**Background**

A builder of filling and labelling machines buys its axis motors on a three-year call-off contract. Its machines are hosed down every day. It needs a brushless servo motor that fits the gearboxes and 460 V drives it already uses, and that its own workshop can repair.

**Goals**

- 0.9 N m at stall, 2.8 N m peak, and 390 W at 7,000 rpm, from drives that give at most 8 A crest.
- Rotor inertia of at most 0.25 kg cm², for short indexing moves.
- 200 N radial load at the middle of the shaft end, with 100 N axial load either way. Bearings last 10,000 h at a mean 3,000 rpm.
- A failed encoder can be changed without disturbing the motor's bearings.
- Factory cost of at most €180 at 5,000 motors a year.

**Constraints**

- Mounting face: pilot 40 j6, 2.5 mm high; four M5 screws on a 63 mm circle, put in from the motor's side.
- Shaft end: 9 mm by 20 mm, for a 3 × 3 mm key, with an M3 end thread.
- Feedback: 5 V encoder, 2,000 lines, index and three commutation signals, plus a contact that opens when the winding overheats.
- M23 connectors, one for power and one for feedback. Cables can be turned by hand to leave toward the shaft or the rear.
- Motors stand in rows at 65 mm centres. At most 175 mm behind the mounting face, and 105 mm across body and connectors.
- At most 1.8 kg.
- IP66 with the cable plugs on; halls up to 40 °C; mounted on a metal plate.
- The maker is a small-motor works. Its winding needle is 1.2 mm wide, and nobody solders at the final assembly bench.

# The design

**Torque without inertia**

The row spacing and the inertia limit pull the same way: a thin, long rotor. For a given torque, length falls with the square of the diameter, but inertia still rises with that square. I take 25 mm over the rotor and a 64.4 mm core. The steel under the magnets gives ½ × 0.159 kg × (10 mm)² = 0.08 kg cm², the magnets 0.09, and the rest about 0.03. That makes 0.20 kg cm². A 30 mm rotor would be a third shorter but reach about 0.29, over the limit.

Eight poles at 7,000 rpm mean 467 Hz, so the core is 184 sheets of 0.35 mm M270-35A. Twelve teeth carry one coil each, four in series per phase. With 66 turns a coil and about 0.85 T in the gap, the phase constant is 2 × 264 × 0.866 × 0.85 × 0.0125 × 0.0644 = 0.31 V s. At 7,000 rpm that is about 280 V between lines, inside the 460 V supply. Hot, I expect 0.62 N m per ampere rms. Peak torque then needs 2.8 / 0.62 × 1.41 = 6.4 A crest, nearer 7 A with saturation, against the drive's 8 A.

Four NdFeB rings make the poles. Steel grows with heat and the rings hardly do. On a rigid core, 130 K would strain them by 0.15%, or some 240 MPa, and sintered magnet breaks near 80 MPa. So each ring lies on 0.1 mm of silicone adhesive. The poles are skewed by 15 degrees, one cogging step of 8 poles against 12 teeth. An aramid band keeps any broken piece out of the 0.5 mm gap.

**Winding with the needle we have**

Separate teeth would hold more copper, but twelve joints must then be kept round, and the cost aim speaks against that. I keep the sheet whole and wind through the slot mouths. A 2 mm mouth lined with 0.2 mm PPSU film leaves 1.6 mm for the 1.2 mm needle.

The 24 coil ends could be joined by hand with sleeved wire. A ring board does it with less labour and always the same way. Phase and thermal-switch sockets stand on the finished stator, so the final bench pushes plugs in and solders nothing. Epoxy fills the slots and buries the board's live joints. A 140 °C switch lies on the end turns.

**Four aluminium pieces around it**

One casting for flange and stator housing would save a joint. Its core would need draft: 1 degree over 94 mm is 1.6 mm a side, to be bored out of a wall that ends at 2.5 mm. I extrude the housing in 6063-T6, saw it and bore it through. Flange, rear housing and rear cover are A380 die castings; 5,000 a year carries the dies, and milling these shapes from solid would cost far more. The castings need draft and even walls, and only fits, joint and seal faces, holes and threads are machined.

The core is 0.08 mm larger than its bore. Aluminium outgrows steel by about 0.57 µm per kelvin over 50 mm, so at nominal size the fit holds to roughly 160 °C. A 2.5 mm pin in a notch sets the core's angle and backs up the fit. Four corner reliefs, 40 mm long, give access to the M5 screws.

The bearings sit in the end castings. With 200 N applied 10 mm ahead of the mounting face and 97.5 mm between bearings, the front one takes 200 × 118.5 / 97.5 = 243 N and the rear one 43 N. The front is a 6001, fixed both ways by shoulders and circlips. The rear is a 608, free to slide under a 40 N wave spring. A forward pull adds to the spring, so the front bearing sees 140 N axially, about 370 N equivalent. (5,100 / 370)³ gives 2,600 million turns, or 14,500 h at 3,000 rpm.

The rear reaction also bends the flange joint, by 43 N × 99.5 mm = 4.3 N m. That is under 80 N on each M2.5 screw. If friction did nothing, the 2 mm dowel would take 2.8 N m at 27 mm radius: 104 N, or 33 MPa.

The C45 shaft and the magnet core are one piece. Counting only the 7.2 mm circle left under the keyway, peak torque gives 38 MPa in shear and the radial load 35 MPa at the keyway's end, about 75 MPa combined. Doubled for the keyway's notch that is 150 MPa; C45 bears about 250 MPa reversed.

**Cables through a wet wall**

Two M23 connectors in line along the body would add 28 mm, and 178 mm is too long. Side by side on one face, 28 mm apart, their 25.7 mm flanges fit the 55 mm body. The bought elbows turn 180 degrees.

Each connector arrives with leads, grommet and crimped plugs on, and the plugs pass through an 11.2 mm port. The grommet grips the leads, so turning an elbow twists only the length in its neck. Four 1.4 mm power leads make a 3.4 mm bundle for its 3.5 mm bore.

FKM O-rings seal both housing joints and the connectors, a nitrile gasket the cover, and aluminium rings the eight screws whose holes lead inside. A two-lip seal runs on the shaft.

The encoder is bought. It has its own bearings and hangs on a spring tether behind the rear bearing, so the shaft can grow and only flex the tether. A flat in line with the keyway sets its hub; slots in the tether trim the last degrees. A moulded cap keeps leads off the turning nut.

**Order of building**

The wound stator drops into the hot housing and is potted there. The rotor, already carrying its 22 mm rear bearing, enters through the 26 mm stator bore with the flange. Then come rear housing, connectors and plugs, earth lug, encoder, cap and cover. To change an encoder, the workshop takes off the cover, pulls the plug, takes off the cap, and undoes the hub nut and two clamp screws. Both motor bearings stay seated.

**Against the brief**

- Stall torque: to be tested. 0.9 N m takes 1.45 A rms; at about 9 Ω a phase, hot, that is 57 W of copper loss. The body, 60 K above the hall, sheds about 0.033 m² × 10 W/m²K × 60 K = 20 W. The mounting plate must take the rest. In a 40 °C hall that body is at 100 °C and burns a hand, so the rear cover carries a hot-surface sign, 25 mm a side, and the manual tells the machine builder to put a touch guard that lets air and water through over any row within reach. The guard and the plate's size are still to be agreed with the buyer. The stall test must be run behind such a guard.
- Peak torque, 390 W at 7,000 rpm, and current: 2.8 N m at about 7 A and 0.53 N m at top speed by estimate; to be tested.
- Inertia: met, 0.20 kg cm² by calculation.
- Shaft loads: met by calculation.
- Bearing life: 14,500 h by fatigue; the grease's life in a hot motor is to be worked out, then tested; a high-temperature grease may be needed.
- Encoder change: met, but the new encoder must be trimmed against the motor's back-EMF, which needs an oscilloscope.
- Other repairs: open. The stator is potted in and the front bearing bonded; the buyer must say if swapping whole units will do.
- Mounting face, shaft end, connectors and feedback signals: met: pilot 40 j6 × 2.5 mm, four holes on 63 mm; 9 × 20 mm end, 3 mm keyway, M3; two M23; 5 V, 2,000 lines, index, three commutation signals, 140 °C contact.
- Length: met, 152 mm to the screw heads and 157 mm with an elbow turned to the rear, before its cable plug is on. With the plug it passes 175 mm; whether that counts must be asked.
- Width: met, 94 mm across the connectors. The 55 mm body leaves 10 mm between motors. A turning elbow sweeps some 55 mm from the axis, so in a row it must be set before the neighbour goes on. The buyer has yet to accept that.
- Mass: met, 1.55 kg by my sum of the pieces.
- IP66 and 40 °C halls: to be tested. The seal track sees 4.3 m/s at top speed. Above 4 m/s a lip seal wants about 55 HRC, so the track is induction-hardened to that before it is ground, which adds an operation to the shaft's cost. There is no vent, so a cooling motor draws on its seals. The encoder's 120 °C limit needs checking too.
- Cost: not costed; it must be, against the €180, before release. The extrusion, the die castings, the whole sheets and the plugged leads serve it. Folding the slot liners hot over a form and hardening the seal track work against it.

Two more weak spots are mine. The housing wall is only 1.7 mm under the label channel and at the inner corners of the reliefs, where the shrink fit strains it most: up to 110 MPa on average (0.08 / 50 × 69 GPa), and more here. The peak must be worked out before release, and the wall thickened if it yields. The leads have no slack beyond their arches.

design.py (build123d, millimetres) builds the pieces and their assembly, and ends with product, the parts list, where each made piece names the folder of its shop programs. Its other words: bodies: what moves as one, the first standing still; joins: how the copies of a body hold; joints: a tree, each at 0 in the pose drawn; holds_by: the pair that keeps a setting, or hand, or load; flexible: thin and springy; stops: copies that meet at the end of a range; cables: drawn only; order: each copy with the way it comes from, and how far; show: about six seconds of the product at work; stands: false if it is held, hung or bolted down; mounted: what a wall, door or bench holds; set: formed after fitting; yearly: how many are made in a year; spec: the ratings, loads, sizes and flows of such a product; drives: what moves each axis; tools: tool points with their payload. Part 1 of 2:

FILE: design.py
"""Brushless servo motor, 55 mm frame: 8 poles, 460 V, 7000 rpm, 0.9 N m, with a 2000-line encoder.

Round pieces have the motor's axis as their own Z, pointing to the rear; their -X is the connector side.
A station is a distance behind the mounting face.
"""
import functools
import math

from build123d import *


# ---- Body
SIDE, CORNER_R = 55, 4
HALF = SIDE / 2
FLANGE_L, HOUSING_L, REAR_L, BODY_L = 9, 94, 30, 150
REAR_AT = FLANGE_L + HOUSING_L
DRAFT, CORE_DRAFT, CAST_R = 1, 2, 1  # outside, on cores, inside corners
LEAD_IN = 0.4
SPIGOT_PLAY = 0.03  # on the diameter
TAP_DRILL = {2.5: 2.05, 3: 2.5}
CLEARANCE = {2.5: 2.9, 3: 3.4}
PITCH = {2.5: 0.45, 3: 0.5}
DRILL_POINT = 140
DOWEL_D, DOWEL_L, DOWEL_HOLE, DOWEL_DEPTH = 2, 8, 2.1, 5  # clocks each end casting
CORD, GROOVE_W, GROOVE_DEPTH, GROOVE_AT = 1, 1.3, 0.8, 1.1  # spigot O-rings
SCREW_SEAL, SPOT_D = (3.5, 6, 1), 6.5  # DIN 7603 ring on a DIN 974 spot face, under each screw whose hole leads inside
SPOT_STOCK = 0.4

# ---- Flange: IEC 60072, bolt circle 63, pilot 40 j6
PILOT_D, PILOT_H = 40, 2.5
BOLT_CIRCLE, BOLT_HOLE = 63, 5.8
BOLT_XY = BOLT_CIRCLE / 2 * math.cos(math.radians(45))
FRONT_SPIGOT_L, FLANGE_BOSS_R, FLANGE_BOSS_END, FLANGE_WEB, FLANGE_POCKET_R = 4, 17, 16.2, 3.5, 22
FLANGE_SCREW_XY, FLANGE_SCREW_L, FLANGE_CBORE_D, FLANGE_CBORE_H = (23.7, 13.6), 12, 5.5, 3  # DIN 974 counterbores
FRONT_DOWEL_XY, FLANGE_CORE_XY, FLANGE_CORE_D = (25.4, 9.3), (13.6, 24.2), 3.8

# ---- Bearings (bore, outside, width, inner ring's shoulder) and what fixes them
FRONT_BEARING, FRONT_BEARING_AT = (12, 28, 8, 17.1), 7  # 6001
REAR_BEARING, REAR_BEARING_AT = (8, 22, 7, 12.5), 105  # 608
FRONT_SHOULDER_D, BALL = 24, 0.57  # a ball's diameter over the bearing's width
BORE_GROOVE_D, BORE_GROOVE_W, BORE_CLIP_T = 29.4, 1.3, 1.2  # DIN 472 28
SHAFT_GROOVE_D, SHAFT_GROOVE_W, SHAFT_CLIP_T = 11.5, 1.1, 1  # DIN 471 12
FRONT_SEAT_PLAY, REAR_SEAT_PLAY = 0.02, 0.01  # the front outer ring is bonded; the rear one slides, H6
CREEP_GROOVE_DEPTH = 0.85  # its O-ring keeps the rear outer ring from turning
SEAL_W, SEAL_OVERSIZE = 5, 0.3
SEAL_AT = FRONT_BEARING_AT - BORE_CLIP_T - SEAL_W  # it stops on the circlip, behind the shaft's shoulder
SPRING_OD, SPRING_ID, SPRING_T, SPRING_H, SPRING_PRESS, SHIM_T = 21.6, 16.6, 0.25, 1.5, 0.3, 0.3

# ---- Housing
STATOR_D, FRONT_BORE_D, SHRINK_FIT = 50, 49, 0.08  # shrunk on at 180 C, and tight up to 160 C
PIN_AT, PIN_D, PIN_L, PIN_FIT, NOTCH_PLAY = 84, 2.5, 4, 0.02, 0.1  # a pin, pressed watertight into the far wall, keys the stator
RELIEF_L, RELIEF_AT, RELIEF_R = 40, 17.3, 5.5
CHANNEL_W, CHANNEL_DEPTH, CHANNEL_SLOPE = 25, 0.8, 1.2
LABEL, LABEL_R = (50, 20, 0.1), 2
REAR_SCREW_XY, REAR_SCREW_L, REAR_SCREW_SEAT = (16.4, 22.7), 12, 5
REAR_DOWEL_XY = (BOLT_XY, BOLT_XY)
HOUSING_THREAD_L = 7

# ---- Stator: 12 teeth; u runs along a tooth, v across it
TEETH, SHEETS, SHEET_T, STACK_AT = 12, 184, 0.35, 23
STACK_L = SHEETS * SHEET_T
STACK_END = STACK_AT + STACK_L
HALF_PITCH = 180 / TEETH
STATOR_BORE, TOOTH_W, TIP_U, YOKE_U, SLOT_MOUTH, SLOT_R, TIP_R = 26, 3.4, 14, 22.3, 2, 0.4, 0.3
PEGS, PEG_TURN, PEG_U, STACK_HOLE, STACK_PEG_D, STACK_PEG_L = 3, 60, 23.6, 1.4, 1.2, 2.5
PLATE_T, INSULATOR_D, INSULATOR_BORE, RIM_T, MOULD_DRAFT = 3, 48.6, 26.4, 1.5, 1  # plate and liner keep the end turns 3 mm off the iron
LINER_T, LINER_FROM, LINER_L = 0.2, 13.3, STACK_L + 2 * PLATE_T
WEDGE_W, WEDGE_T = 3.7, 0.5
COIL_U, NEEDLE_LANE, END_TURN, TURNS, WIRE_D = (15, 22), 1.6, 2.6, 66, 0.375  # the lane between two coils passes a 1.2 mm needle
GUARD_FROM, HEAD_H = 13.4, PLATE_T + END_TURN
TAIL_U, TAIL_V = 21.3, 2.4
SWITCH, SWITCH_SLEEVE, SWITCH_U, SWITCH_ANGLE, SWITCH_PITCH, SWITCH_HOLE = (4.6, 11, 2.4), 0.4, 17.5, 105, 1.7, 1.2
BOARD_SEAT, POST_U, POST_D, STAKE_D, STAKE_HOLE, STAKE_HEAD = 9.2, 23.2, 2, 1.4, 1.6, (2.2, 0.6)
BOARD_AT, BOARD_T, BOARD_D, BOARD_BORE = STACK_END + BOARD_SEAT, 1.6, 49.4, 27.6
BOARD_TOP = BOARD_AT + BOARD_T
TAIL_HOLE, FIRST_COIL = 0.7, 8
RESIN_T, CAP_R, CAP_T = 0.8, 22.2, 2  # the resin buries the end turns and the board's live joints

# ---- Keyed plugs (along u, along v, long) in sockets that stand on the stator and reach through the bearing wall
PHASE_PLUG, PHASE_ANGLE, PHASE_PITCH, PHASE_PIN_D, PHASE_HOLE = (3.8, 9.8, 13), 261, 3, 0.9, 1
SWITCH_PLUG, STAND_OFF = (4, 2.8, 12), 1  # the coils' solder joints lie under the sockets
STATOR_PLUGS, STATOR_SOCKET_AT = ((PHASE_PLUG, PHASE_ANGLE), (SWITCH_PLUG, SWITCH_ANGLE)), BOARD_TOP + STAND_OFF
STATOR_SOCKET_U, STATOR_SOCKET_H, STATOR_SOCKET_FLOOR, SOCKET_WALL, PLUG_FIT, PLUG_KEY = 18.4, 10, 3.8, 0.7, 0.04, 0.6

# ---- Rotor
SHAFT_D, SHAFT_OUT, END_THREAD_L = 9, 20, 9  # IEC 60072 shaft end 9 x 20, centre hole M3
KEYWAY_W, KEYWAY_L, KEYWAY_DEPTH, KEYWAY_ANGLE = 3, 16.5, 1.8, 135  # for a DIN 6885 key 3 x 3, open at the end
JOURNAL_FIT, HUB_PLAY, UNDERCUT_W, UNDERCUT_DEPTH = 0.006, 0.02, 1.1, 0.2  # bearing seats k5
TRACK_D, TRACK_LEAD_IN, CLIP_LAND = 11.8, (0.6, 1.3), 0.8  # the seal's track, induction-hardened to 55 HRC, then plunge-ground: the bearing passes over it without touching
FRONT_COLLAR_D, CORE_D, REAR_COLLAR_D = 14.4, 20, 11
RING_BORE, RING_D, RING_T, RING_PLAY = 16, 24, 3, 0.04
POLES, MAGNET_RINGS, MAGNET_T, SKEW, GLUE_LINE = 8, 4, 2.2, 15, 0.02
MAGNET_GAP, MAGNET_PITCH = 0.1, STACK_L / MAGNET_RINGS  # silicone under and between the rings: the core grows with heat, and they do not
MAGNET_BORE, MAGNET_L = CORE_D + 2 * MAGNET_GAP, MAGNET_PITCH - MAGNET_GAP
MAGNET_D = MAGNET_BORE + 2 * MAGNET_T
ROTOR_D = 25
HUB_BORE, NUT_PITCH, NUT_THREAD_L, SHAFT_END = 6, 1, 10, 146
FLAT_AT, FLAT_DEPTH = 130, 0.5  # in line with the keyway: it keys the encoder's hub
FRONT_CENTRE_D, REAR_CENTRE_D = 4.4, 2.4

# ---- Encoder: bought, a 31.75 mm body on its own bearings and a spring tether
ENCODER_AT, ENCODER_H, ENCODER_D, NOSE_D, NOSE_FROM = 116, 22, 31.75, 18, 0.6
CASE_FROM, CASE_TO, ENCODER_BOARD_T, HUB_D, HUB_FLAT_L = 6, 16.5, 1.2, 10, 6
SPACER_AT = REAR_BEARING_AT + REAR_BEARING[2]
SPACER = (6.1, 11, ENCODER_AT - SPACER_AT)
TETHER_AT, TETHER_T, TETHER_RING, TETHER_R, TRIM = 5, 0.2, (12.5, 15.5), 20.35, 10  # the slots trim the commutation by 40 electrical degrees each way
CLAMP_R, CLAMP_ANGLES, CLAMP_SCREW_L = 18.3, (0, 180), 5
ENCODER_PLUG, SOCKET_H, SOCKET_U, SOCKET_ANGLE, PLUG_PITCH = (2.6, 7.6, 4), 3.5, 10.3, 135, 1.2

# ---- Encoder cap, from the foot of the encoder's hub
CAP_FROM, CAP_DECK, CAP_CEILING, CAP_WALL, DOME_R, CAP_PLAY = 13, 19.6, 31, 1, 6.8, 0.05
BEAD_AT, BEAD_W, BEAD_H = 13.6, 1.4, 0.35
CAP_TABS, TAB_TURN, TAB_W, SLIT_W, SLIT_FROM = 3, 90, 8, 1, 14.5  # the bead sits on sprung tabs, clear of the leads; their slits run on into the deck

# ---- Rear housing
REAR_SPIGOT_L, REAR_SPIGOT_BORE, WALL_T = 3.5, 45.4, 3
CAVITY_R, CAVITY_FLAT, CAVITY_DRAFT, PAD_CORNER_R, PAD_STOCK = 23.2, 22.4, 1.5, 1, 0.8
BAY_Y, PAD_RIB_X, PAD_RIB_W = 14.4, 20.6, 4
PAD_CORES = [((-24.2, 18), 3, REAR_L, -9.5), ((-23.2, 18), 3.8, 0, 7)]  # place, diameter, from, depth
REAR_BOSS_R, LOBE_R, LOBE_WEB, SHAFT_HOLE_D = 14.6, 2.6, 4, 16
POCKET_END = REAR_BEARING_AT + REAR_BEARING[2] + SPRING_H + SHIM_T - REAR_AT
BOSS_TOP = ENCODER_AT - REAR_AT
LOBE_TOP = BOSS_TOP + TETHER_AT
WELL_D, LIGHTENING_D, LIGHTENING_AT = 6.8, 5.6, (23, 15.8)  # at the mouth
WINDOW_PLAY = 0.4
EARTH_R, EARTH_ANGLE, EARTH_PAD_R, EARTH_TOP, EARTH_SCREW_L, LUG_T, LUG_ARM, LUG_H = 19.1, 325, 4.5, 6, 6, 0.6, 4.6, 6
LOCK_WASHER = (3.2, 6, 0.4)
PORT_D, PORT_LEAN, PAD_THREAD_L, COVER_THREAD_L, CLAMP_THREAD_L = 11.2, 15, 5.2, 6.9, 5.6  # the plugs and the earth lug pass through the ports
GROMMET_BORE, GROMMET_D, GROMMET_L, GROMMET_RIM = 3.5, 11.6, 4, (12.6, 1)
POWER_LEAD, SIGNAL_LEAD, SWITCH_LEAD = 1.4, 0.7, 1

# ---- Rear cover
GASKET_T, GASKET_GAP, GASKET_SIDE, GASKET_WINDOW, LAND_SIDE = 1, 0.75, 54.9, 48.8, 48.6  # sheet to ISO 3302-1 ST1
COVER_AT = REAR_AT + REAR_L + GASKET_GAP
COVER_L = BODY_L - COVER_AT
COVER_EDGE_R, DISC_D, DISC_H = 1.5, 34, 1
COVER_WALL, COVER_BOSS_R, TONGUE_W, TONGUE_T, TONGUE_L, TONGUE_PLAY = 2.2, 3.8, 2.4, 1.8, 2.4, 0.15
COVER_SCREWS = [(BOLT_XY, BOLT_XY), (-20, 18), (-20, -18), (BOLT_XY, -BOLT_XY)]
COVER_SCREW_L, SPOT_DEPTH = 22, 2.1
SIGN_SIDE, SIGN_R, SIGN_T = 25, 1.5, 0.1  # the hot-surface sign, on the cover's disc

# ---- Connectors: M23 x 1 swivel elbows on 25.7 mm flanges
CONNECTOR_AT, CONNECTOR_Y = 117, 14
BASE_SIDE, BASE_T, BASE_HOLES, BASE_SCREW_L, COLLAR_H, HEAD_ROOM_R = 25.7, 3.5, 19.8, 8, 10.5, 2.9
SLEEVE_R, SLEEVE_H, NECK_BORE_R, STOP_R, STOP_D, SWIVEL = 8.6, 16.5, 6.4, 9.8, 1.2, 180
ELBOW_H, ELBOW_L, TUBE_R, KNEE_R, SPINE_H, SPINE_W, SPINE_FOOT = 26, 23, 12.4, 12.5, 39, 10.4, (36, 7)
SADDLE_R, SADDLE_FROM, SCALLOP_R, SCALLOP_Y, SCALLOP_BLEND, NOSE_R, NOSE_L = 12.7, 31.5, 3.6, 11.2, 1, 12.1, 1.5
SWIVEL_SEAL_AT = 12.7
BARREL_L, BARREL_D, BARREL_GROOVE_R, BARREL_GROOVE = 17, 23, 10.2, (2, 3.6)  # the cable plug's nut squeezes the O-ring in this groove
BARREL_TURNS, FEEDBACK_NOSE, POWER_NOSE = 8, 5, 1
BARREL_TAIL, TAIL_R, INSERT_R, INSERT_TO, CONTACT_FROM, CONTACT_TO = 6, 10.5, 8.5, 8, -1, 14  # the crimps lie 5 mm deep in the insert


def polar(r, angle):
    return r * math.cos(math.radians(angle)), r * math.sin(math.radians(angle))


def swung(x, y, angle):
    c, s = polar(1, angle)
    return x * c - y * s, x * s + y * c


def four(x, y):
    return [(x, y), (-x, y), (-x, -y), (x, -y)]


def slope(angle):
    return math.tan(math.radians(angle))


CLAMP_XY = [polar(CLAMP_R, a) for a in CLAMP_ANGLES]
EARTH_XY = polar(EARTH_R, EARTH_ANGLE)
PORTS = [(y, CONNECTOR_AT - REAR_AT) for y in (CONNECTOR_Y, -CONNECTOR_Y)]
PAD_SCREWS = [(y + dy, z + dz) for y, z in PORTS for dy, dz in four(BASE_HOLES / 2, BASE_HOLES / 2)]
LIGHTENING_XY = [(LIGHTENING_AT[0], s * LIGHTENING_AT[1]) for s in (1, -1)]
WEDGE_AT = (TIP_U - TIP_R - (SLOT_MOUTH / 2 + TIP_R) * math.sin(math.radians(HALF_PITCH))) / math.cos(math.radians(HALF_PITCH)) + TIP_R + LINER_T  # on the liner's lips
COIL_ANGLES = [(FIRST_COIL + k) * 2 * HALF_PITCH % 360 for k in range(TEETH)]
COIL_TAILS = [[swung(TAIL_U, v, a) for v in (-TAIL_V, TAIL_V)] for a in COIL_ANGLES]  # start, end
PHASE_XY = [swung(STATOR_SOCKET_U, v, PHASE_ANGLE) for v in (-PHASE_PITCH, 0, PHASE_PITCH)]  # U, V, W
SWITCH_LEAD_U = [STATOR_SOCKET_U - SWITCH_PITCH / 2, STATOR_SOCKET_U + SWITCH_PITCH / 2]
POWER_PINS = [polar(4.5, 225 - 90 * k) for k in range(4)]  # A, B, C, D
SIGNAL_PINS = [polar(5.3, 360 / 11 * k) for k in range(11)] + [polar(2.7, 72 * k + 18) for k in range(5)] + [(0, 0)]  # 1 to 11, 12 to 16, 17
ENCODER_CONTACTS, SWITCH_CONTACTS = (1, 10, 5, 9, 16, 17, 3, 2, 6, 4, 15), (14, 13)  # by the ways of their plugs


def outline(points, plane=Plane.XY):
    """A closed outline; a third number rounds that corner."""
    with BuildSketch() as s:
        with BuildLine():
            Polyline(*[p[:2] for p in points], close=True)
        make_face()
        for p in points:
            if len(p) > 2:
                fillet(s.vertices().sort_by_distance(p[:2])[0], p[2])
    face = s.sketch.face()
    return plane * (face if face.normal_at().Z > 0 else -face)


def section(points):
    """The half section (r, z) of a round piece."""
    return outline(points, Plane.XZ)


def blind_depth(size, thread_l):
    """The full diameter of a tap drill runs 1.6 pitches past the thread."""
    return round(thread_l + 1.6 * PITCH[size], 1)


def tapped(size, thread_l):
    """A blind tapped hole from z = 0 down."""
    r, depth = TAP_DRILL[size] / 2, blind_depth(size, thread_l)
    with BuildPart(mode=Mode.PRIVATE) as p:
        revolve(section([(0, 0), (size / 2, 0), (size / 2, -thread_l), (r, -thread_l), (r, -depth), (0, -depth - r / slope(DRILL_POINT / 2))]), Axis.Z)
    return p.part


def drilled(d, depth):
    """A blind hole from z = 0 down, ending in the drill's point."""
    with BuildPart(mode=Mode.PRIVATE) as p:
        revolve(section([(0, 0), (d / 2, 0), (d / 2, -depth), (0, -depth - d / 2 / slope(DRILL_POINT / 2))]), Axis.Z)
    return p.part


def spigot(bore, face, length):
    """(r, z) along a spigot with its O-ring groove, from the joint face to the tip; length is signed."""
    r, way = (bore - SPIGOT_PLAY) / 2, math.copysign(1, length)
    root, a, b, tip = bore / 2 - GROOVE_DEPTH, face + way * GROOVE_AT, face + way * (GROOVE_AT + GROOVE_W), face + length
    return [(r, face), (r, a), (root, a), (root, b), (r, b), (r, tip - way * LEAD_IN), (r - LEAD_IN, tip)]


def facing_front(x, y, z):
    return Location((x, y, z), (180, 0, 0))


# ---------------------------------------------------------------- body

FLANGE_POCKET = [(FLANGE_POCKET_R, FLANGE_L + FRONT_SPIGOT_L), (FLANGE_POCKET_R - 0.5, FLANGE_WEB, CAST_R),
                 (FLANGE_BOSS_R + 0.5, FLANGE_WEB, CAST_R), (FLANGE_BOSS_R, FLANGE_BOSS_END)]


def flange_bore():
    """(r, z) through the flange from the pilot's face: seal and bearing seat, then the shoulder."""
    r, seat = (FRONT_BEARING[1] + FRONT_SEAT_PLAY) / 2, FRONT_BEARING_AT + FRONT_BEARING[2]
    return [(r + LEAD_IN, -PILOT_H), (r, -PILOT_H + LEAD_IN), (r, seat), (FRONT_SHOULDER_D / 2, seat), (FRONT_SHOULDER_D / 2, FLANGE_BOSS_END)]


def make_flange():
    """Drive-end shield. Origin: the middle of the mounting face."""
    with BuildPart() as p:
        with BuildSketch(Plane.XY.offset(FLANGE_L)):
            RectangleRounded(SIDE, SIDE, CORNER_R)
            Circle(FLANGE_POCKET_R + 1, mode=Mode.SUBTRACT)
        extrude(amount=-FLANGE_L, taper=DRAFT)
        pilot = [(PILOT_D / 2, 0), (PILOT_D / 2, -PILOT_H + LEAD_IN), (PILOT_D / 2 - LEAD_IN, -PILOT_H)]
        rim = spigot(FRONT_BORE_D, FLANGE_L, FRONT_SPIGOT_L)
        revolve(section([*pilot, *flange_bore(), *FLANGE_POCKET[::-1], *rim[::-1], (rim[0][0], 0)]), Axis.Z)
        with Locations((0, 0, FRONT_BEARING_AT - BORE_GROOVE_W / 2)):
            Cylinder(BORE_GROOVE_D / 2, BORE_GROOVE_W, mode=Mode.SUBTRACT)
        with Locations(*four(BOLT_XY, BOLT_XY)):
            Hole(BOLT_HOLE / 2)
        with Locations(*[facing_front(x, y, 0) for x, y in four(*FLANGE_SCREW_XY)]):
            CounterBoreHole(CLEARANCE[2.5] / 2, FLANGE_CBORE_D / 2, FLANGE_CBORE_H)
        with BuildSketch(Plane.XY.offset(FLANGE_L)):
            with Locations(*four(*FLANGE_CORE_XY)):
                Circle(FLANGE_CORE_D / 2)
        extrude(amount=FLANGE_WEB - FLANGE_L, taper=2 * CORE_DRAFT, mode=Mode.SUBTRACT)
        with Locations((*FRONT_DOWEL_XY, FLANGE_L)):
            add(drilled(DOWEL_HOLE, DOWEL_DEPTH), mode=Mode.SUBTRACT)
    return p.part


def housing_profile():
    """The extrusion's outline, with a label channel in two faces."""
    w, floor = CHANNEL_W / 2, HALF - CHANNEL_DEPTH
    top = [(HALF, HALF, CORNER_R), (w, HALF, 1), (w - CHANNEL_SLOPE, floor, 1), (CHANNEL_SLOPE - w, floor, 1), (-w, HALF, 1), (-HALF, HALF, CORNER_R)]
    return top + [(-x, -y, r) for x, y, r in top]


def housing_bore():
    """(r, z) through the housing from its front: the stator stops on the step."""
    front, rear, step = FRONT_BORE_D / 2, STATOR_D / 2, STACK_AT - FLANGE_L
    return [(front + LEAD_IN, 0), (front, 2 * LEAD_IN), (front, step), (rear, step), (rear, HOUSING_L - 2 * LEAD_IN), (rear + LEAD_IN, HOUSING_L)]


def make_housing():
    """Stator housing. Origin: the middle of its front face."""
    with BuildPart() as p:
        extrude(outline(housing_profile()), HOUSING_L)
        revolve(section([(0, 0), *housing_bore(), (0, HOUSING_L)]), Axis.Z, mode=Mode.SUBTRACT)
        with BuildSketch():
            with GridLocations(SIDE + 2 * RELIEF_AT, SIDE + 2 * RELIEF_AT, 2, 2):
                RectangleRounded(SIDE, SIDE, RELIEF_R)
        extrude(amount=RELIEF_L, mode=Mode.SUBTRACT)
        with Locations(*[facing_front(x, y, 0) for x, y in four(*FLANGE_SCREW_XY)]):
            add(tapped(2.5, HOUSING_THREAD_L), mode=Mode.SUBTRACT)
        with Locations(*[(x, y, HOUSING_L) for x, y in four(*REAR_SCREW_XY)]):
            add(tapped(3, HOUSING_THREAD_L), mode=Mode.SUBTRACT)
        with Locations(facing_front(*FRONT_DOWEL_XY, 0), (*REAR_DOWEL_XY, HOUSING_L)):
            add(drilled(DOWEL_D, DOWEL_DEPTH), mode=Mode.SUBTRACT)
        with Locations(Location((HALF, 0, PIN_AT - FLANGE_L), (0, 90, 0))):
            Hole((PIN_D - PIN_FIT) / 2, PIN_L)
    return p.part


def cavity_outline():
    """The encoder room at its mouth: round, and squared out behind the connector pad."""
    with BuildSketch() as s:
        Circle(CAVITY_R)
        with Locations((-CAVITY_FLAT, 0)):
            Rectangle(SIDE, SIDE, align=(Align.MAX, Align.CENTER), mode=Mode.SUBTRACT)
            Rectangle(CAVITY_FLAT, 2 * BAY_Y, align=(Align.MIN, Align.CENTER))
        fillet(s.vertices().filter_by(lambda v: abs(abs(v.Y) - BAY_Y) < 0.01), 2.5)
    return s.sketch


def rear_outline():
    """The rear housing at its parting line, with the stock on its pad."""
    pad = -HALF - PAD_STOCK
    return [(HALF, HALF, CORNER_R), (pad, HALF, PAD_CORNER_R), (pad, -HALF, PAD_CORNER_R), (HALF, -HALF, CORNER_R)]


@functools.cache
def rear_room():
    """What the die's core leaves hollow: the room round the bearing boss and the tether's two lobes, the sockets' windows and the wells."""
    with BuildPart(mode=Mode.PRIVATE) as boss:
        with BuildSketch(Plane.XY.offset(BOSS_TOP)):
            Circle(REAR_BOSS_R)
            Rectangle(2 * CLAMP_R, LOBE_WEB)
        extrude(amount=-BOSS_TOP, taper=-CORE_DRAFT)
        with BuildSketch(Plane.XY.offset(LOBE_TOP)):
            with PolarLocations(HALF, len(CLAMP_ANGLES)):
                SlotCenterToCenter(2 * (HALF - CLAMP_R), 2 * LOBE_R)
        extrude(amount=-LOBE_TOP, taper=-CORE_DRAFT)
    with BuildPart(mode=Mode.PRIVATE) as room:
        extrude(Plane.XY.offset(REAR_L) * cavity_outline(), WALL_T - REAR_L, taper=CAVITY_DRAFT)
        fillet(room.edges().group_by(Axis.Z)[0], CAST_R)
        # Two ribs behind the pad take the inner connector screws.
        with BuildSketch(Plane.XY.offset(REAR_L)):
            with GridLocations(0, 2 * CONNECTOR_Y - BASE_HOLES, 1, 2):
                with Locations((-PAD_RIB_X - HALF / 2, 0)):
                    RectangleRounded(HALF, PAD_RIB_W, CAST_R)
        extrude(amount=-REAR_L, taper=-DRAFT, mode=Mode.SUBTRACT)
        add(boss.part, mode=Mode.SUBTRACT)
        with Locations((*EARTH_XY, EARTH_TOP)):
            Cone(EARTH_PAD_R + 0.3, EARTH_PAD_R, EARTH_TOP, align=(Align.CENTER, Align.CENTER, Align.MAX), mode=Mode.SUBTRACT)
        with BuildSketch():
            for plug, angle in STATOR_PLUGS:
                with PolarLocations(STATOR_SOCKET_U, 1, angle):
                    RectangleRounded(*[side + 2 * (SOCKET_WALL + WINDOW_PLAY) for side in plug[:2]], CAST_R)
        extrude(amount=WALL_T + CAST_R)
        for places, d, floor in ((four(*REAR_SCREW_XY), WELL_D, REAR_SCREW_SEAT + SPOT_STOCK), (LIGHTENING_XY, LIGHTENING_D, WALL_T)):
            with BuildSketch(Plane.XY.offset(REAR_L)):
                with Locations(*places):
                    Circle(d / 2)
            extrude(amount=floor - REAR_L, taper=DRAFT)
    return room.part


def port(y, z):
    """The lead way under a connector, cored from the pad. Behind the grommet its outer side leans in, clear of the screw's well."""
    way = math.copysign(1, y)
    with BuildPart(mode=Mode.PRIVATE) as p:
        with BuildSketch(Plane.YZ.offset(-HALF - PAD_STOCK)):
            with Locations((y, z)):
                Circle(PORT_D / 2)
        extrude(amount=HALF + PAD_STOCK - CONNECTOR_Y, taper=DRAFT)
        split(bisect_by=Plane((GROMMET_L - HALF, y + way * PORT_D / 2, z), z_dir=(slope(PORT_LEAN), way, 0)), keep=Keep.BOTTOM)
    return p.part


def pad_cores(place, d, z, depth):
    """A pocket in each corner beside the pad keeps the wall even."""
    with BuildPart(mode=Mode.PRIVATE) as p:
        with BuildSketch(Plane.XY.offset(z)):
            with Locations(place, (place[0], -place[1])):
                Circle(d / 2)
        extrude(amount=depth, taper=CORE_DRAFT)
    return p.part


def rear_bore():
    """(r, z) through the bearing boss from the joint face."""
    r = (REAR_BEARING[1] + REAR_SEAT_PLAY) / 2
    return [(r + LEAD_IN, 0), (r, LEAD_IN), (r, POCKET_END), (SHAFT_HOLE_D / 2, POCKET_END), (SHAFT_HOLE_D / 2, BOSS_TOP)]


CREEP_GROOVE_AT, CREEP_GROOVE_D = REAR_BEARING_AT + REAR_BEARING[2] / 2 - REAR_AT, REAR_BEARING[1] + 2 * CREEP_GROOVE_DEPTH


def make_rear_housing():
    """Rear bearing wall, encoder room and connector pad. Origin: the middle of its joint face."""
    with BuildPart() as p:
        extrude(outline(rear_outline(), Plane.XY.offset(REAR_L)), -REAR_L, taper=DRAFT)
        split(bisect_by=Plane.YZ.offset(-HALF), keep=Keep.TOP)
        revolve(section([*spigot(STATOR_D, 0, -REAR_SPIGOT_L), (REAR_SPIGOT_BORE / 2, -REAR_SPIGOT_L), (REAR_SPIGOT_BORE / 2 - 0.3, 0)]), Axis.Z)
        add(rear_room(), mode=Mode.SUBTRACT)
        revolve(section([(0, 0), *rear_bore(), (0, BOSS_TOP)]), Axis.Z, mode=Mode.SUBTRACT)
        with Locations((0, 0, CREEP_GROOVE_AT)):
            Cylinder(CREEP_GROOVE_D / 2, GROOVE_W, mode=Mode.SUBTRACT)
        for y, z in PORTS:
            add(port(y, z), mode=Mode.SUBTRACT)
        for core in PAD_CORES:
            add(pad_cores(*core), mode=Mode.SUBTRACT)
        with Locations(*[(x, y, REAR_L) for x, y in four(*REAR_SCREW_XY)]):
            CounterBoreHole(CLEARANCE[3] / 2, SPOT_D / 2, REAR_L - REAR_SCREW_SEAT, REAR_L)
        with Locations(EARTH_XY):
            Hole(3 / 2, EARTH_TOP)
        with Locations(*[(x, y, LOBE_TOP) for x, y in CLAMP_XY]):
            add(tapped(2.5, CLAMP_THREAD_L), mode=Mode.SUBTRACT)
        with Locations(*[(x, y, REAR_L) for x, y in COVER_SCREWS]):
            add(tapped(3, COVER_THREAD_L), mode=Mode.SUBTRACT)
        with Locations(*[Location((-HALF, y, z), (0, -90, 0)) for y, z in PAD_SCREWS]):
            add(tapped(2.5, PAD_THREAD_L), mode=Mode.SUBTRACT)
        with Locations(facing_front(*REAR_DOWEL_XY, 0)):
            add(drilled(DOWEL_HOLE, DOWEL_DEPTH), mode=Mode.SUBTRACT)
    return p.part


TONGUES = [(0, CAVITY_R), (90, CAVITY_R), (180, CAVITY_FLAT), (270, CAVITY_R)]


@functools.cache
def cover_outside():
    with BuildPart(mode=Mode.PRIVATE) as p:
        with BuildSketch():
            RectangleRounded(SIDE, SIDE, CORNER_R)
        extrude(amount=COVER_L, taper=DRAFT)
        fillet(p.edges().group_by(Axis.Z)[-1], COVER_EDGE_R)
        with Locations((0, 0, COVER_L + DISC_H / 2)):
            Cone(DISC_D / 2 + 0.5, DISC_D / 2, DISC_H)
    return p.part


def cover_boss(x, y):
    """The far bosses run out into their corners, the near ones into the wall beside them."""
    far, shift = x > 0, HALF / 2 - COVER_BOSS_R
    with BuildSketch(mode=Mode.PRIVATE) as s:
        with Locations((x + math.copysign(shift, x), y + math.copysign(shift, y) * far)):
            RectangleRounded(HALF, HALF if far else 2 * COVER_BOSS_R, COVER_BOSS_R - 0.5)
    return s.sketch


@functools.cache
def cover_room():
    """The cover's hollow, round its screw bosses and the four ribs that carry the tongues."""
    inner, ceiling = HALF - COVER_WALL, COVER_L - COVER_WALL
    with BuildPart(mode=Mode.PRIVATE) as p:
        with BuildSketch():
            RectangleRounded(2 * inner, 2 * inner, CORNER_R - 1)
        extrude(amount=ceiling, taper=CAVITY_DRAFT)
        fillet(p.edges().group_by(Axis.Z)[-1], CAST_R)
        with Locations((0, 0, ceiling + DISC_H / 2)):
            Cone(DISC_D / 2 - 1, DISC_D / 2 - 2, DISC_H)
        for x, y in COVER_SCREWS:
            extrude(cover_boss(x, y), COVER_L, taper=-CAVITY_DRAFT, mode=Mode.SUBTRACT)
        for angle, reach in TONGUES:
            with BuildSketch():
                with Locations(Rot(0, 0, angle) * Pos(reach - TONGUE_PLAY - TONGUE_T, 0)):
                    Rectangle(HALF, TONGUE_W, align=(Align.MIN, Align.CENTER))
            extrude(amount=COVER_L, taper=-CAVITY_DRAFT, mode=Mode.SUBTRACT)
    return p.part


def cover_tongues():
    """They centre the cover in the encoder room."""
    with BuildPart(mode=Mode.PRIVATE) as p:
        with BuildSketch():
            with Locations(*[Rot(0, 0, angle) * Pos(reach - TONGUE_PLAY - TONGUE_T / 2, 0) for angle, reach in TONGUES]):
                Rectangle(TONGUE_T, TONGUE_W)
        extrude(amount=-TONGUE_L, taper=6)
    return p.part


def make_rear_cover():
    """Origin: the middle of its sealing face. Inside the gasket its bosses land bare on the rear housing: they earth it and limit the squeeze."""
    bosses = [cover_boss(x, y) for x, y in COVER_SCREWS]
    with BuildPart() as p:
        add(cover_outside())
        add(cover_room(), mode=Mode.SUBTRACT)
        add(cover_tongues())
        with BuildSketch():
            add(bosses)
            RectangleRounded(LAND_SIDE, LAND_SIDE, CAST_R, mode=Mode.INTERSECT)
        extrude(amount=-GASKET_GAP)
        with Locations(*[(x, y, COVER_L) for x, y in COVER_SCREWS]):
            CounterBoreHole(CLEARANCE[3] / 2, SPOT_D / 2, SPOT_DEPTH)
    return p.part


def make_cover_gasket():
    with BuildPart() as p:
        with BuildSketch():
            RectangleRounded(GASKET_SIDE, GASKET_SIDE, CORNER_R)
            RectangleRounded(GASKET_WINDOW, GASKET_WINDOW, CAST_R, mode=Mode.SUBTRACT)
        extrude(amount=GASKET_T)
    return p.part


def cap_section():
    """(r, z) up the cap's inside and down its outside."""
    r, lean = ENCODER_D / 2 + CAP_PLAY, slope(MOULD_DRAFT)
    skirt, dome = r + lean * (CASE_TO - CAP_FROM), DOME_R - lean * (CAP_CEILING - CAP_DECK)
    deck = r - lean * (CAP_DECK - CASE_TO)
    inside = [(skirt, CAP_FROM), (deck, CAP_DECK, 0.5), (DOME_R, CAP_DECK, 1.3), (dome, CAP_CEILING, 0.5), (0, CAP_CEILING)]
    outside = [(0, CAP_CEILING + CAP_WALL), (dome + CAP_WALL, CAP_CEILING + CAP_WALL, 1.5), (DOME_R + CAP_WALL, CAP_DECK + CAP_WALL, 0.3),
               (deck + CAP_WALL, CAP_DECK + CAP_WALL, 1.5), (skirt + CAP_WALL, CAP_FROM)]
    return inside, outside


def make_encoder_cap():
    """Three tabs snap into the groove of the encoder's case. It shuts the leads out from nut, hub and board."""
    inside, outside = cap_section()
    with BuildPart() as p:
        revolve(section(inside + outside), Axis.Z)
        with PolarLocations(0, CAP_TABS, TAB_TURN):
            add(tab_bead())
            add(tab_slits(), mode=Mode.SUBTRACT)
        add(cap_window(), mode=Mode.SUBTRACT)
    return p.part


def tab_bead():
    """The catch of the tab at +X, with its lead-in toward the rim."""
    skirt, r = cap_section()[0][0][0], ENCODER_D / 2 + CAP_PLAY
    back = r + CAP_WALL / 2
    with BuildPart(mode=Mode.PRIVATE) as p:
        revolve(section([(back, CAP_FROM), (skirt, CAP_FROM), (r - BEAD_H, BEAD_AT + BEAD_W / 3), (r - BEAD_H, BEAD_AT + 2 * BEAD_W / 3),
                         (r, BEAD_AT + BEAD_W), (back, BEAD_AT + BEAD_W)]), Axis.Z)
        Box(HALF, TAB_W, 2 * CAP_DECK, align=(Align.MIN, Align.CENTER, Align.CENTER), mode=Mode.INTERSECT)
    return p.part


def tab_slits():
    """They free the tab at +X from the skirt."""
    with BuildPart(mode=Mode.PRIVATE) as p:
        with BuildSketch(Plane.XY.offset(CAP_FROM)):
            with Locations(*[(SLIT_FROM + HALF / 2, way * (TAB_W + SLIT_W) / 2) for way in (1, -1)]):
                SlotOverall(HALF, SLIT_W)
        extrude(amount=CAP_DECK + CAP_WALL - CAP_FROM)
    return p.part


def cap_window():
    """The encoder's socket stands in it."""
    with BuildPart(mode=Mode.PRIVATE) as p:
        with BuildSketch(Plane.XY.offset(CAP_DECK - 1)):
            with PolarLocations(SOCKET_U, 1, SOCKET_ANGLE):
                RectangleRounded(*[side + 2 * SOCKET_WALL + WINDOW_PLAY for side in ENCODER_PLUG[:2]], 0.4)
        extrude(amount=CAP_WALL + 1)
    return p.part


def make_hot_surface_sign():
    """A triangle. Origin: its middle, on the cover's disc."""
    with BuildPart() as p:
        extrude(outline([(*polar(SIGN_SIDE / math.sqrt(3), a), SIGN_R) for a in (90, 210, 330)]), SIGN_T)
    return p.part


def make_rating_label():
    with BuildPart() as p:
        with BuildSketch():
            RectangleRounded(*LABEL[:2], LABEL_R)
        extrude(amount=LABEL[2])
    return p.part


# ---------------------------------------------------------------- stator

def beside_tooth(u, v):
    """A point beside a tooth, seen from the slot's centre line."""
    return swung(u, v, -HALF_PITCH)


def both_sides(half, apex):
    return [*half, apex, *[(p[0], -p[1], *p[2:]) for p in half[::-1]]]


def slot_points(start=STATOR_BORE / 2 - 1, inset=0):
    """One slot about +X, from start in its mouth; inset from the iron."""
    c, s = polar(1, HALF_PITCH)
    mouth, tip, flank, yoke, r = SLOT_MOUTH / 2 - inset, TIP_U + inset, TOOTH_W / 2 + inset, YOKE_U - inset, SLOT_R - inset
    half = [(start, -mouth), ((tip - mouth * s) / c, -mouth, TIP_R + inset), (*beside_tooth(tip, flank), r), (*beside_tooth(yoke, flank), r)]
    return both_sides(half, (yoke / c, 0, r))


def key_notch():
    """It runs over the housing's pin as the stator goes in."""
    floor, w = HALF - PIN_L - NOTCH_PLAY, (PIN_D + NOTCH_PLAY) / 2
    return [(HALF - 2, w), (floor, w, 0.2), (floor, -w, 0.2), (HALF - 2, -w)]


@functools.cache
def toothed_ring(outside, bore):
    with BuildSketch(mode=Mode.PRIVATE) as s:
        Circle(outside / 2)
        Circle(bore / 2, mode=Mode.SUBTRACT)
        slot = outline(slot_points())
        with PolarLocations(0, TEETH, HALF_PITCH):
            add(slot, mode=Mode.SUBTRACT)
    return s.sketch


def make_lamination():
    ring, notch = toothed_ring(STATOR_D + SHRINK_FIT, STATOR_BORE), outline(key_notch())
    with BuildPart() as p:
        with BuildSketch():
            add(ring)
            add(notch, mode=Mode.SUBTRACT)
            with PolarLocations(PEG_U, PEGS, PEG_TURN):
                Circle(STACK_HOLE / 2, mode=Mode.SUBTRACT)
        extrude(amount=SHEET_T)
    return p.part


def make_slot_liner():
    """Folded film. It lines the slot, wraps both tooth tips out into the mouth, and runs on through both insulator plates."""
    with BuildPart() as p:
        extrude(outline(slot_points(LINER_FROM) + slot_points(LINER_FROM, LINER_T)[::-1]), LINER_L)
    return p.part


def make_slot_wedge():
    """Pushed in after winding, it shuts the mouth behind the liner's lips."""
    with BuildPart() as p:
        with BuildSketch():
            Rectangle(LINER_L, WEDGE_W)
        extrude(amount=WEDGE_T)
    return p.part


@functools.cache
def insulator(rim_h):
    """A plate on the core's end (z = 0). Guards and rim keep the end turns off rotor and housing; the rim overhangs the liners and stops them."""
    plate, r, lean = toothed_ring(INSULATOR_D, INSULATOR_BORE), INSULATOR_D / 2, (rim_h - PLATE_T) * slope(MOULD_DRAFT)
    with BuildPart(mode=Mode.PRIVATE) as p:
        extrude(plate, PLATE_T)
        revolve(section([(r - RIM_T, PLATE_T), (r, PLATE_T), (r - lean, rim_h), (r - RIM_T + lean, rim_h)]), Axis.Z)
        with BuildSketch(Plane.XY.offset(PLATE_T)):
            with PolarLocations((GUARD_FROM + COIL_U[0]) / 2, TEETH):
                Rectangle(COIL_U[0] - GUARD_FROM, TOOTH_W)
        extrude(amount=END_TURN, taper=MOULD_DRAFT)
        with BuildSketch():
            with PolarLocations(PEG_U, PEGS, PEG_TURN):
                Circle(STACK_PEG_D / 2)
        extrude(amount=-STACK_PEG_L, taper=MOULD_DRAFT)
    return p.part


@functools.cache
def make_front_insulator():
    with BuildPart() as p:
        add(insulator(HEAD_H))
        extrude(outline(key_notch()), PLATE_T, taper=-MOULD_DRAFT, mode=Mode.SUBTRACT)
        with BuildSketch(Plane.XY.offset(PLATE_T)):
            with Locations((INSULATOR_D / 2, 0)):
                Rectangle(4 * RIM_T, TOOTH_W)  # a gap in the rim lets the pin by
        extrude(amount=END_TURN, taper=-MOULD_DRAFT, mode=Mode.SUBTRACT)
    return p.part


@functools.cache
def posted_insulator():
    with BuildPart(mode=Mode.PRIVATE) as p:
        add(insulator(BOARD_SEAT))
        with BuildSketch(Plane.XY.offset(PLATE_T)):
            with PolarLocations(POST_U, PEGS, PEG_TURN):
                Circle(POST_D / 2)
        extrude(amount=BOARD_SEAT - PLATE_T, taper=MOULD_DRAFT)
    return p.part


@functools.cache
def make_rear_insulator():
    """Carries the connection board on three pegs, drawn as heat-staked."""
    with BuildPart() as p:
        add(posted_insulator())
        for d, z, h in ((STAKE_D, BOARD_SEAT, BOARD_T), (STAKE_HEAD[0], BOARD_SEAT + BOARD_T, STAKE_HEAD[1])):
            with BuildSketch(Plane.XY.offset(z)):
                with PolarLocations(POST_U, PEGS, PEG_TURN):
                    Circle(d / 2)
            extrude(amount=h)
    return p.part


def coil_edge(u):
    """v of the coil's face toward the needle's lane."""
    return u * slope(HALF_PITCH) - NEEDLE_LANE / 2 / math.cos(math.radians(HALF_PITCH))


@functools.cache
def make_coil():
    """Origin: the core's front face. The turns round one tooth are drawn as their envelope, with both wire ends."""
    with BuildPart() as p:
        for u in COIL_U:
            with BuildSketch(Plane.YZ.offset(u)):
                with Locations((0, STACK_L / 2)):
                    RectangleRounded(2 * coil_edge(u), STACK_L + 2 * HEAD_H, END_TURN - 0.5)
        loft(ruled=True)
        with BuildSketch(Plane.YZ):
            with Locations((0, STACK_L / 2)):
                Rectangle(TOOTH_W + 2 * LINER_T, LINER_L)
        extrude(amount=STATOR_D / 2, mode=Mode.SUBTRACT)
        with BuildSketch(Plane.XY.offset(STACK_L + HEAD_H)):
            with Locations((TAIL_U, TAIL_V), (TAIL_U, -TAIL_V)):
                Circle(WIRE_D / 2)
        extrude(amount=BOARD_SEAT + BOARD_T - HEAD_H + 0.6)
    return p.part


@functools.cache
def switch_body(wall):
    """The thermal switch, grown by wall, with the two leads that rise through the board to their socket. Origin: on the end turns."""
    with BuildPart(mode=Mode.PRIVATE) as p:
        with BuildSketch(Plane.XY.offset(SWITCH_SLEEVE - wall)):
            with Locations((SWITCH_U, 0)):
                RectangleRounded(SWITCH[0] + 2 * wall, SWITCH[1] + 2 * wall, 1 + wall)
        extrude(amount=SWITCH[2] + 2 * wall)
        with BuildSketch(Plane.XY.offset(SWITCH_SLEEVE)):
            with Locations(*[(u, 0) for u in SWITCH_LEAD_U]):
                Circle(SWITCH_LEAD / 2)
        extrude(amount=STATOR_SOCKET_AT - STACK_END - HEAD_H - SWITCH_SLEEVE)
    return p.part


def make_thermal_switch():
    with BuildPart() as p:
        add(switch_body(0))
    return p.part


def make_switch_sleeve():
    """The switch comes sealed in it: the reinforced insulation between winding and feedback circuit."""
    with BuildPart() as p:
        add(switch_body(SWITCH_SLEEVE))
        add(switch_body(0), mode=Mode.SUBTRACT)
    return p.part


def make_connection_board():
    """Joins the coils in star, four in series to a phase."""
    with BuildPart() as p:
        with BuildSketch():
            Circle(BOARD_D / 2)
            Circle(BOARD_BORE / 2, mode=Mode.SUBTRACT)
            with PolarLocations(POST_U, PEGS, PEG_TURN):
                Circle(STAKE_HOLE / 2, mode=Mode.SUBTRACT)
            with Locations(*[xy for pair in COIL_TAILS for xy in pair]):
                Circle(TAIL_HOLE / 2, mode=Mode.SUBTRACT)
            with Locations(*PHASE_XY):
                Circle(PHASE_HOLE / 2, mode=Mode.SUBTRACT)
            with Locations(*[polar(u, SWITCH_ANGLE) for u in SWITCH_LEAD_U]):
                Circle(SWITCH_HOLE / 2, mode=Mode.SUBTRACT)
        extrude(amount=BOARD_T)
    return p.part


def slot_resin():
    """What the coils and the wedge leave free inside a liner."""
    flank = TOOTH_W / 2
    side = [beside_tooth(COIL_U[0], flank), beside_tooth(YOKE_U, flank), *[beside_tooth(u, coil_edge(u)) for u in (YOKE_U, COIL_U[0])]]
    room, coils = outline(slot_points(LINER_FROM, LINER_T)), [outline([(x, way * y) for x, y in side]) for way in (1, -1)]
    with BuildSketch(mode=Mode.PRIVATE) as s:
        add(room)
        add(coils, mode=Mode.SUBTRACT)
        with Locations((WEDGE_AT + WEDGE_T, 0)):
            Rectangle(WEDGE_T + LINER_T, WEDGE_W, align=(Align.MAX, Align.CENTER), mode=Mode.SUBTRACT)
    return s.sketch


def make_potting():
    """Resin drawn in under vacuum round a mandrel: it fills the slots and both winding heads, buries the board and holds both sockets. Origin: the core's front face."""
    bore, rim, front, rear = INSULATOR_BORE / 2, INSULATOR_D / 2, -HEAD_H - RESIN_T, STACK_L + PLATE_T
    under, over, slot = BOARD_AT - STACK_AT, BOARD_TOP - STACK_AT, slot_resin()
    with BuildPart() as p:
        revolve(section([(bore, front), (FRONT_BORE_D / 2, front), (FRONT_BORE_D / 2, -PLATE_T), (bore, -PLATE_T)]), Axis.Z)
        revolve(section([(bore, rear), (rim, rear), (rim, STACK_L), (STATOR_D / 2, STACK_L), (STATOR_D / 2, over + RESIN_T), (CAP_R, over + RESIN_T),
                         (CAP_R, over + CAP_T), (bore, over + CAP_T)]), Axis.Z)
        with Locations((0, 0, under)):
            add(make_tube(BOARD_BORE, BOARD_D, BOARD_T), mode=Mode.SUBTRACT)
        with PolarLocations(0, TEETH):
            add(make_coil(), mode=Mode.SUBTRACT)
        with Locations(facing_front(0, 0, 0)):
            add(make_front_insulator(), mode=Mode.SUBTRACT)
        with Locations((0, 0, STACK_L)):
            add(make_rear_insulator(), mode=Mode.SUBTRACT)
        with Locations(Location((0, 0, STACK_L + HEAD_H), (0, 0, SWITCH_ANGLE))):
            add(switch_body(SWITCH_SLEEVE), mode=Mode.SUBTRACT)
        with BuildSketch(Plane.XY.offset(over + STAND_OFF)):
            for plug, angle in STATOR_PLUGS:
                with PolarLocations(STATOR_SOCKET_U, 1, angle):
                    Rectangle(plug[0] + 2 * SOCKET_WALL, plug[1] + 2 * SOCKET_WALL)
        extrude(amount=CAP_T, mode=Mode.SUBTRACT)
        with Locations(*[(x, y, over + STAND_OFF) for x, y in PHASE_XY]):
            Hole(PHASE_PIN_D / 2, STAND_OFF)
        with BuildSketch(Plane.XY.offset(-PLATE_T)):
            with PolarLocations(0, TEETH, HALF_PITCH):
                add(slot)
        extrude(amount=LINER_L)
    return p.part


# ---------------------------------------------------------------- rotor

def shaft_steps():
    """(diameter, from, to) along the shaft."""
    front_seat, rear_seat = FRONT_BEARING_AT + FRONT_BEARING[2], SPACER_AT - LEAD_IN
    ends = [(SHAFT_D, 0), (TRACK_D, FRONT_BEARING_AT - SHAFT_GROOVE_W - CLIP_LAND), (FRONT_BEARING[0] + JOURNAL_FIT, front_seat), (FRONT_COLLAR_D, STACK_AT - RING_T - LEAD_IN),
            (RING_BORE - RING_PLAY, STACK_AT), (CORE_D, STACK_END), (RING_BORE - RING_PLAY, STACK_END + RING_T + LEAD_IN), (REAR_COLLAR_D, REAR_BEARING_AT),
            (REAR_BEARING[0] + JOURNAL_FIT, rear_seat), (HUB_BORE - HUB_PLAY, SHAFT_END)]
    return [(d, start, end) for (d, end), start in zip(ends, [-SHAFT_OUT] + [end for _, end in ends])]


def shaft_line():
    """(r, z) along the shaft, with a lead-in on each step that a ring is pushed over; the shoulders that take thrust keep their full faces."""
    steps, line, square = shaft_steps(), [], (FRONT_COLLAR_D, REAR_COLLAR_D)
    for k, (d, start, end) in enumerate(steps):
        before, after = steps[k - 1][0] if k else 0, steps[k + 1][0] if k + 1 < len(steps) else 0
        r, (drop, run) = d / 2, TRACK_LEAD_IN if d == TRACK_D else (LEAD_IN, LEAD_IN)
        if d - before > 1 and d not in square:
            line += [(r - drop, start), (r, start + run)]
        else:
            line += [(r, start + LEAD_IN * (before == TRACK_D))]
        line += [(r, end - LEAD_IN), (r - LEAD_IN, end)] if d - after > 1 and d not in square else [(r, end)]
    return line


# (root diameter, from): the circlip's groove, then grinding undercuts at both bearing shoulders
SHAFT_GROOVES = [(SHAFT_GROOVE_D, FRONT_BEARING_AT - SHAFT_GROOVE_W),
                 (FRONT_BEARING[0] - 2 * UNDERCUT_DEPTH, FRONT_BEARING_AT + FRONT_BEARING[2] - UNDERCUT_W),
                 (REAR_BEARING[0] - 2 * UNDERCUT_DEPTH, REAR_BEARING_AT)]

def make_shaft():
    """Shaft and magnet core in one. Origin: the shoulder, in the plane of the mounting face."""
    with BuildPart() as p:
        revolve(section([(0, -SHAFT_OUT), *shaft_line(), (0, SHAFT_END)]), Axis.Z)
        for d, z in SHAFT_GROOVES:
            revolve(section([(d / 2, z), (d / 2 + 1, z), (d / 2 + 1, z + UNDERCUT_W), (d / 2, z + UNDERCUT_W)]), Axis.Z, mode=Mode.SUBTRACT)
        with Locations(facing_front(0, 0, -SHAFT_OUT)):
            add(tapped(3, END_THREAD_L), mode=Mode.SUBTRACT)
        for d, z, way in ((FRONT_CENTRE_D, -SHAFT_OUT, 1), (REAR_CENTRE_D, SHAFT_END, -1)):
            revolve(section([(0, z), (d / 2, z), (0, z + way * d / 2 / slope(30))]), Axis.Z, mode=Mode.SUBTRACT)
        with BuildSketch(Plane.YZ.offset(SHAFT_D / 2 - KEYWAY_DEPTH)):
            with Locations((0, -SHAFT_OUT)):
                SlotOverall(2 * KEYWAY_L, KEYWAY_W, rotation=90)
        extrude(amount=KEYWAY_DEPTH, mode=Mode.SUBTRACT)
        with Locations((HUB_BORE / 2 - FLAT_DEPTH - HUB_PLAY, 0, FLAT_AT)):
            Box(HUB_BORE, HUB_BORE, SHAFT_END - FLAT_AT, align=(Align.MIN, Align.CENTER, Align.MIN), mode=Mode.SUBTRACT)
    return p.part


def ring_section(bore, outside, width, edge):
    a, b = bore / 2, outside / 2
    return section([(a, edge), (a + edge, 0), (b - edge, 0), (b, edge), (b, width - edge), (b - edge, width), (a + edge, width), (a, width - edge)])


def make_balance_ring():
    """Closes the magnet rows; the balancing cuts are taken from it."""
    with BuildPart() as p:
        revolve(ring_section(RING_BORE, RING_D, RING_T, 0.3), Axis.Z)
    return p.part


def make_magnet():
    """Glued on unmagnetised. The banded rotor gets its skewed poles in a fixture that takes it by the keyway."""
    with BuildPart() as p:
        revolve(ring_section(MAGNET_BORE, MAGNET_D, MAGNET_L, 0.2), Axis.Z)
    return p.part


def make_tube(bore, outside, length):
    with BuildPart(mode=Mode.PRIVATE) as p:
        with BuildSketch():
            Circle(outside / 2)
            Circle(bore / 2, mode=Mode.SUBTRACT)
        extrude(amount=length)
    return p.part


# ---------------------------------------------------------------- bought parts

def make_inner_ring(bore, outside, width, shoulder):
    with BuildPart() as p:
        revolve(ring_section(bore, shoulder, width, 0.3), Axis.Z)
        with Locations((0, 0, width / 2)):
            Torus((bore + outside) / 4, BALL * width / 2 + 0.02, mode=Mode.SUBTRACT)
    return p.part


def make_outer_ring(bore, outside, width, shoulder):
    """With both shields, and the row of balls as one ring."""
    a, land, b = shoulder / 2 + 0.3, outside / 2 - 2.4, outside / 2
    with BuildPart() as p:
        revolve(section([(a, 0.2), (land, 0.2), (land, 0), (b - 0.3, 0), (b, 0.3), (b, width - 0.3), (b - 0.3, width), (land, width), (land, width - 0.2), (a, width - 0.2)]), Axis.Z)
        with Locations((0, 0, width / 2)):
            Torus((bore + outside) / 4, BALL * width / 2)
    return p.part


def make_circlip(groove_d, width, thickness, lug_r, eye):
    """As seated; width is negative for a bore."""
    r = groove_d / 2
    eyes = [polar(r + math.copysign(lug_r + 0.05, width), a) for a in (-22, 22)]
    with BuildPart() as p:
        with BuildSketch():
            Circle(max(r, r + width))
            Circle(min(r, r + width), mode=Mode.SUBTRACT)
            Polygon((0, 0), polar(2 * r, -20), polar(2 * r, 20), align=None, mode=Mode.SUBTRACT)
            with Locations(*eyes):
                Circle(lug_r)
                Circle(eye / 2, mode=Mode.SUBTRACT)
        extrude(amount=thickness)
    return p.part


def make_shaft_seal():
    """One lip faces out and one in, with grease between them."""
    a, b = TRACK_D / 2, (FRONT_BEARING[1] + SEAL_OVERSIZE) / 2
    with BuildPart() as p:
        revolve(section([(a + 1.2, 0), (b, 0), (b, SEAL_W - 0.5), (b - 0.3, SEAL_W), (b - 1.6, SEAL_W), (b - 1.6, 1.5), (a + 2, 1.5), (a + 2, SEAL_W - 0.4),
                         (a + 0.6, SEAL_W - 0.4), (a - 0.15, SEAL_W - 1.3), (a + 0.8, 2.2), (a - 0.1, 1.1), (a + 0.1, 0.7), (a + 1.2, 1)]), Axis.Z)
    return p.part


def make_wave_spring():
    """Three waves, drawn a little into the bearing that they preload."""
    rise = (SPRING_H + SPRING_PRESS - SPRING_T) / 2
    rims = [Edge.make_spline([Vector(*polar(d / 2, a), rise * (1 + math.cos(math.radians(3 * a)))) for a in range(0, 360, 10)], periodic=True) for d in (SPRING_ID, SPRING_OD)]
    with BuildPart() as p:
        add(Solid.extrude(Face.make_surface_from_curves(*rims), (0, 0, SPRING_T)))
    return p.part


def make_o_ring(bore, cord):
    with BuildPart() as p:
        Torus((bore + cord) / 2, cord / 2)
    return p.part


def make_cap_screw(d, length):
    """ISO 4762."""
    head, key = {2.5: (4.5, 2), 3: (5.5, 2.5)}[d]
    with BuildPart() as p:
        revolve(section([(0, -length), (0.38 * d, -length), (d / 2, 0.12 * d - length), (d / 2, 0), (head / 2, 0), (head / 2, 0.9 * d), (head / 2 - 0.1 * d, d), (0, d)]), Axis.Z)
        with BuildSketch(Plane.XY.offset(d)):
            RegularPolygon(key / 2, 6, major_radius=False)
        extrude(amount=-0.55 * d, mode=Mode.SUBTRACT)
    return p.part


def make_pan_screw(d, length):
    """ISO 7045."""
    head, high = {2.5: (5, 2.1), 3: (5.6, 2.4)}[d]
    with BuildPart() as p:
        revolve(section([(0, -length), (0.38 * d, -length), (d / 2, 0.12 * d - length), (d / 2, 0), (head / 2, 0), (head / 2, high, 0.55 * high), (0, high)]), Axis.Z)
        with BuildSketch(Plane.XY.offset(high)):
            Rectangle(d, 0.6)
            Rectangle(0.6, d)
        extrude(amount=-0.6 * high, mode=Mode.SUBTRACT)
    return p.part


def make_hub_nut():
    """ISO 7040, with its nylon insert."""
    with BuildPart() as p:
        with BuildSketch():
            RegularPolygon(5, 6, major_radius=False)
        extrude(amount=7)
        revolve(section([(HUB_BORE / 2, 0), (4.95, 0), (6, 0.75), (6, 4.45), (4.95, 5.2), (4.7, 5.2), (4.7, 7, 0.7), (HUB_BORE / 2, 7)]), Axis.Z, mode=Mode.INTERSECT)
    return p.part


def make_dowel(d, length):
    with BuildPart() as p:
        Cylinder(d / 2, length, align=(Align.CENTER, Align.CENTER, Align.MIN))
        chamfer(p.edges().filter_by(GeomType.CIRCLE), 0.2)
    return p.part


def make_earth_lug():
    """A ring terminal whose crimp barrel stands upright."""
    with BuildPart() as p:
        with BuildSketch():
            Circle(2.8)
            Rectangle(LUG_ARM, 2.2, align=(Align.MIN, Align.CENTER))
            Circle(1.6, mode=Mode.SUBTRACT)
        extrude(amount=LUG_T)
        with BuildSketch():
            with Locations((LUG_ARM, 0)):
                Circle(1.3)
        extrude(amount=LUG_H)
    return p.part


def make_lead_grommet():
    """The leads fill its bore and the port squeezes it onto them, so that a swivelling elbow twists only their length in its neck. Z points away from the pad."""
    bore, r, rim = GROMMET_BORE / 2, GROMMET_D / 2, GROMMET_RIM[0] / 2
    with BuildPart() as p:
        revolve(section([(bore, -GROMMET_L), (r - LEAD_IN, -GROMMET_L), (r, LEAD_IN - GROMMET_L), (r, 0), (rim, 0), (rim, GROMMET_RIM[1]), (bore, GROMMET_RIM[1])]), Axis.Z)
    return p.part


def make_encoder_case():
    """The bearing nose covers the hub down to the boss. Two studs carry the tether, and a groove takes the cap."""
    r, bore, groove = ENCODER_D / 2, HUB_D / 2 + 0.1, ENCODER_D / 2 - BEAD_H
    with BuildPart() as p:
        revolve(section([(bore, NOSE_FROM), (NOSE_D / 2, NOSE_FROM), (NOSE_D / 2, CASE_FROM), (r, CASE_FROM), (r, CAP_FROM), (groove, BEAD_AT + BEAD_W / 3),
                         (groove, BEAD_AT + 2 * BEAD_W / 3), (r, BEAD_AT + BEAD_W), (r, CASE_TO - LEAD_IN), (r - LEAD_IN, CASE_TO),
                         (11.5, CASE_TO), (11.5, CASE_TO - 5), (bore, CASE_TO - 5)]), Axis.Z)
        with BuildSketch(Plane.XY.offset(CASE_FROM)):
            with PolarLocations(sum(TETHER_RING) / 2, 2, 90):
                Circle(1.4)
        extrude(amount=TETHER_AT + TETHER_T - CASE_FROM)
    return p.part


def make_encoder_tether():
    """Holds the case against turning; its ring flexes by 0.5 mm each way along the shaft."""
    foot = [(0, 0), polar(HALF, -TRIM - 7), polar(HALF, TRIM + 7)]
    with BuildPart() as p:
        with BuildSketch(Plane.XY.offset(TETHER_AT)):
            with PolarLocations(0, len(CLAMP_ANGLES)):
                Polygon(*foot, align=None)
            Circle(TETHER_R, mode=Mode.INTERSECT)
            Circle(TETHER_RING[1])
            Circle(TETHER_RING[0], mode=Mode.SUBTRACT)
            with PolarLocations(0, len(CLAMP_ANGLES)):
                SlotArc(Edge.make_circle(CLAMP_R, start_angle=-TRIM, end_angle=TRIM), 2.7, mode=Mode.SUBTRACT)
        extrude(amount=TETHER_T)
    return p.part
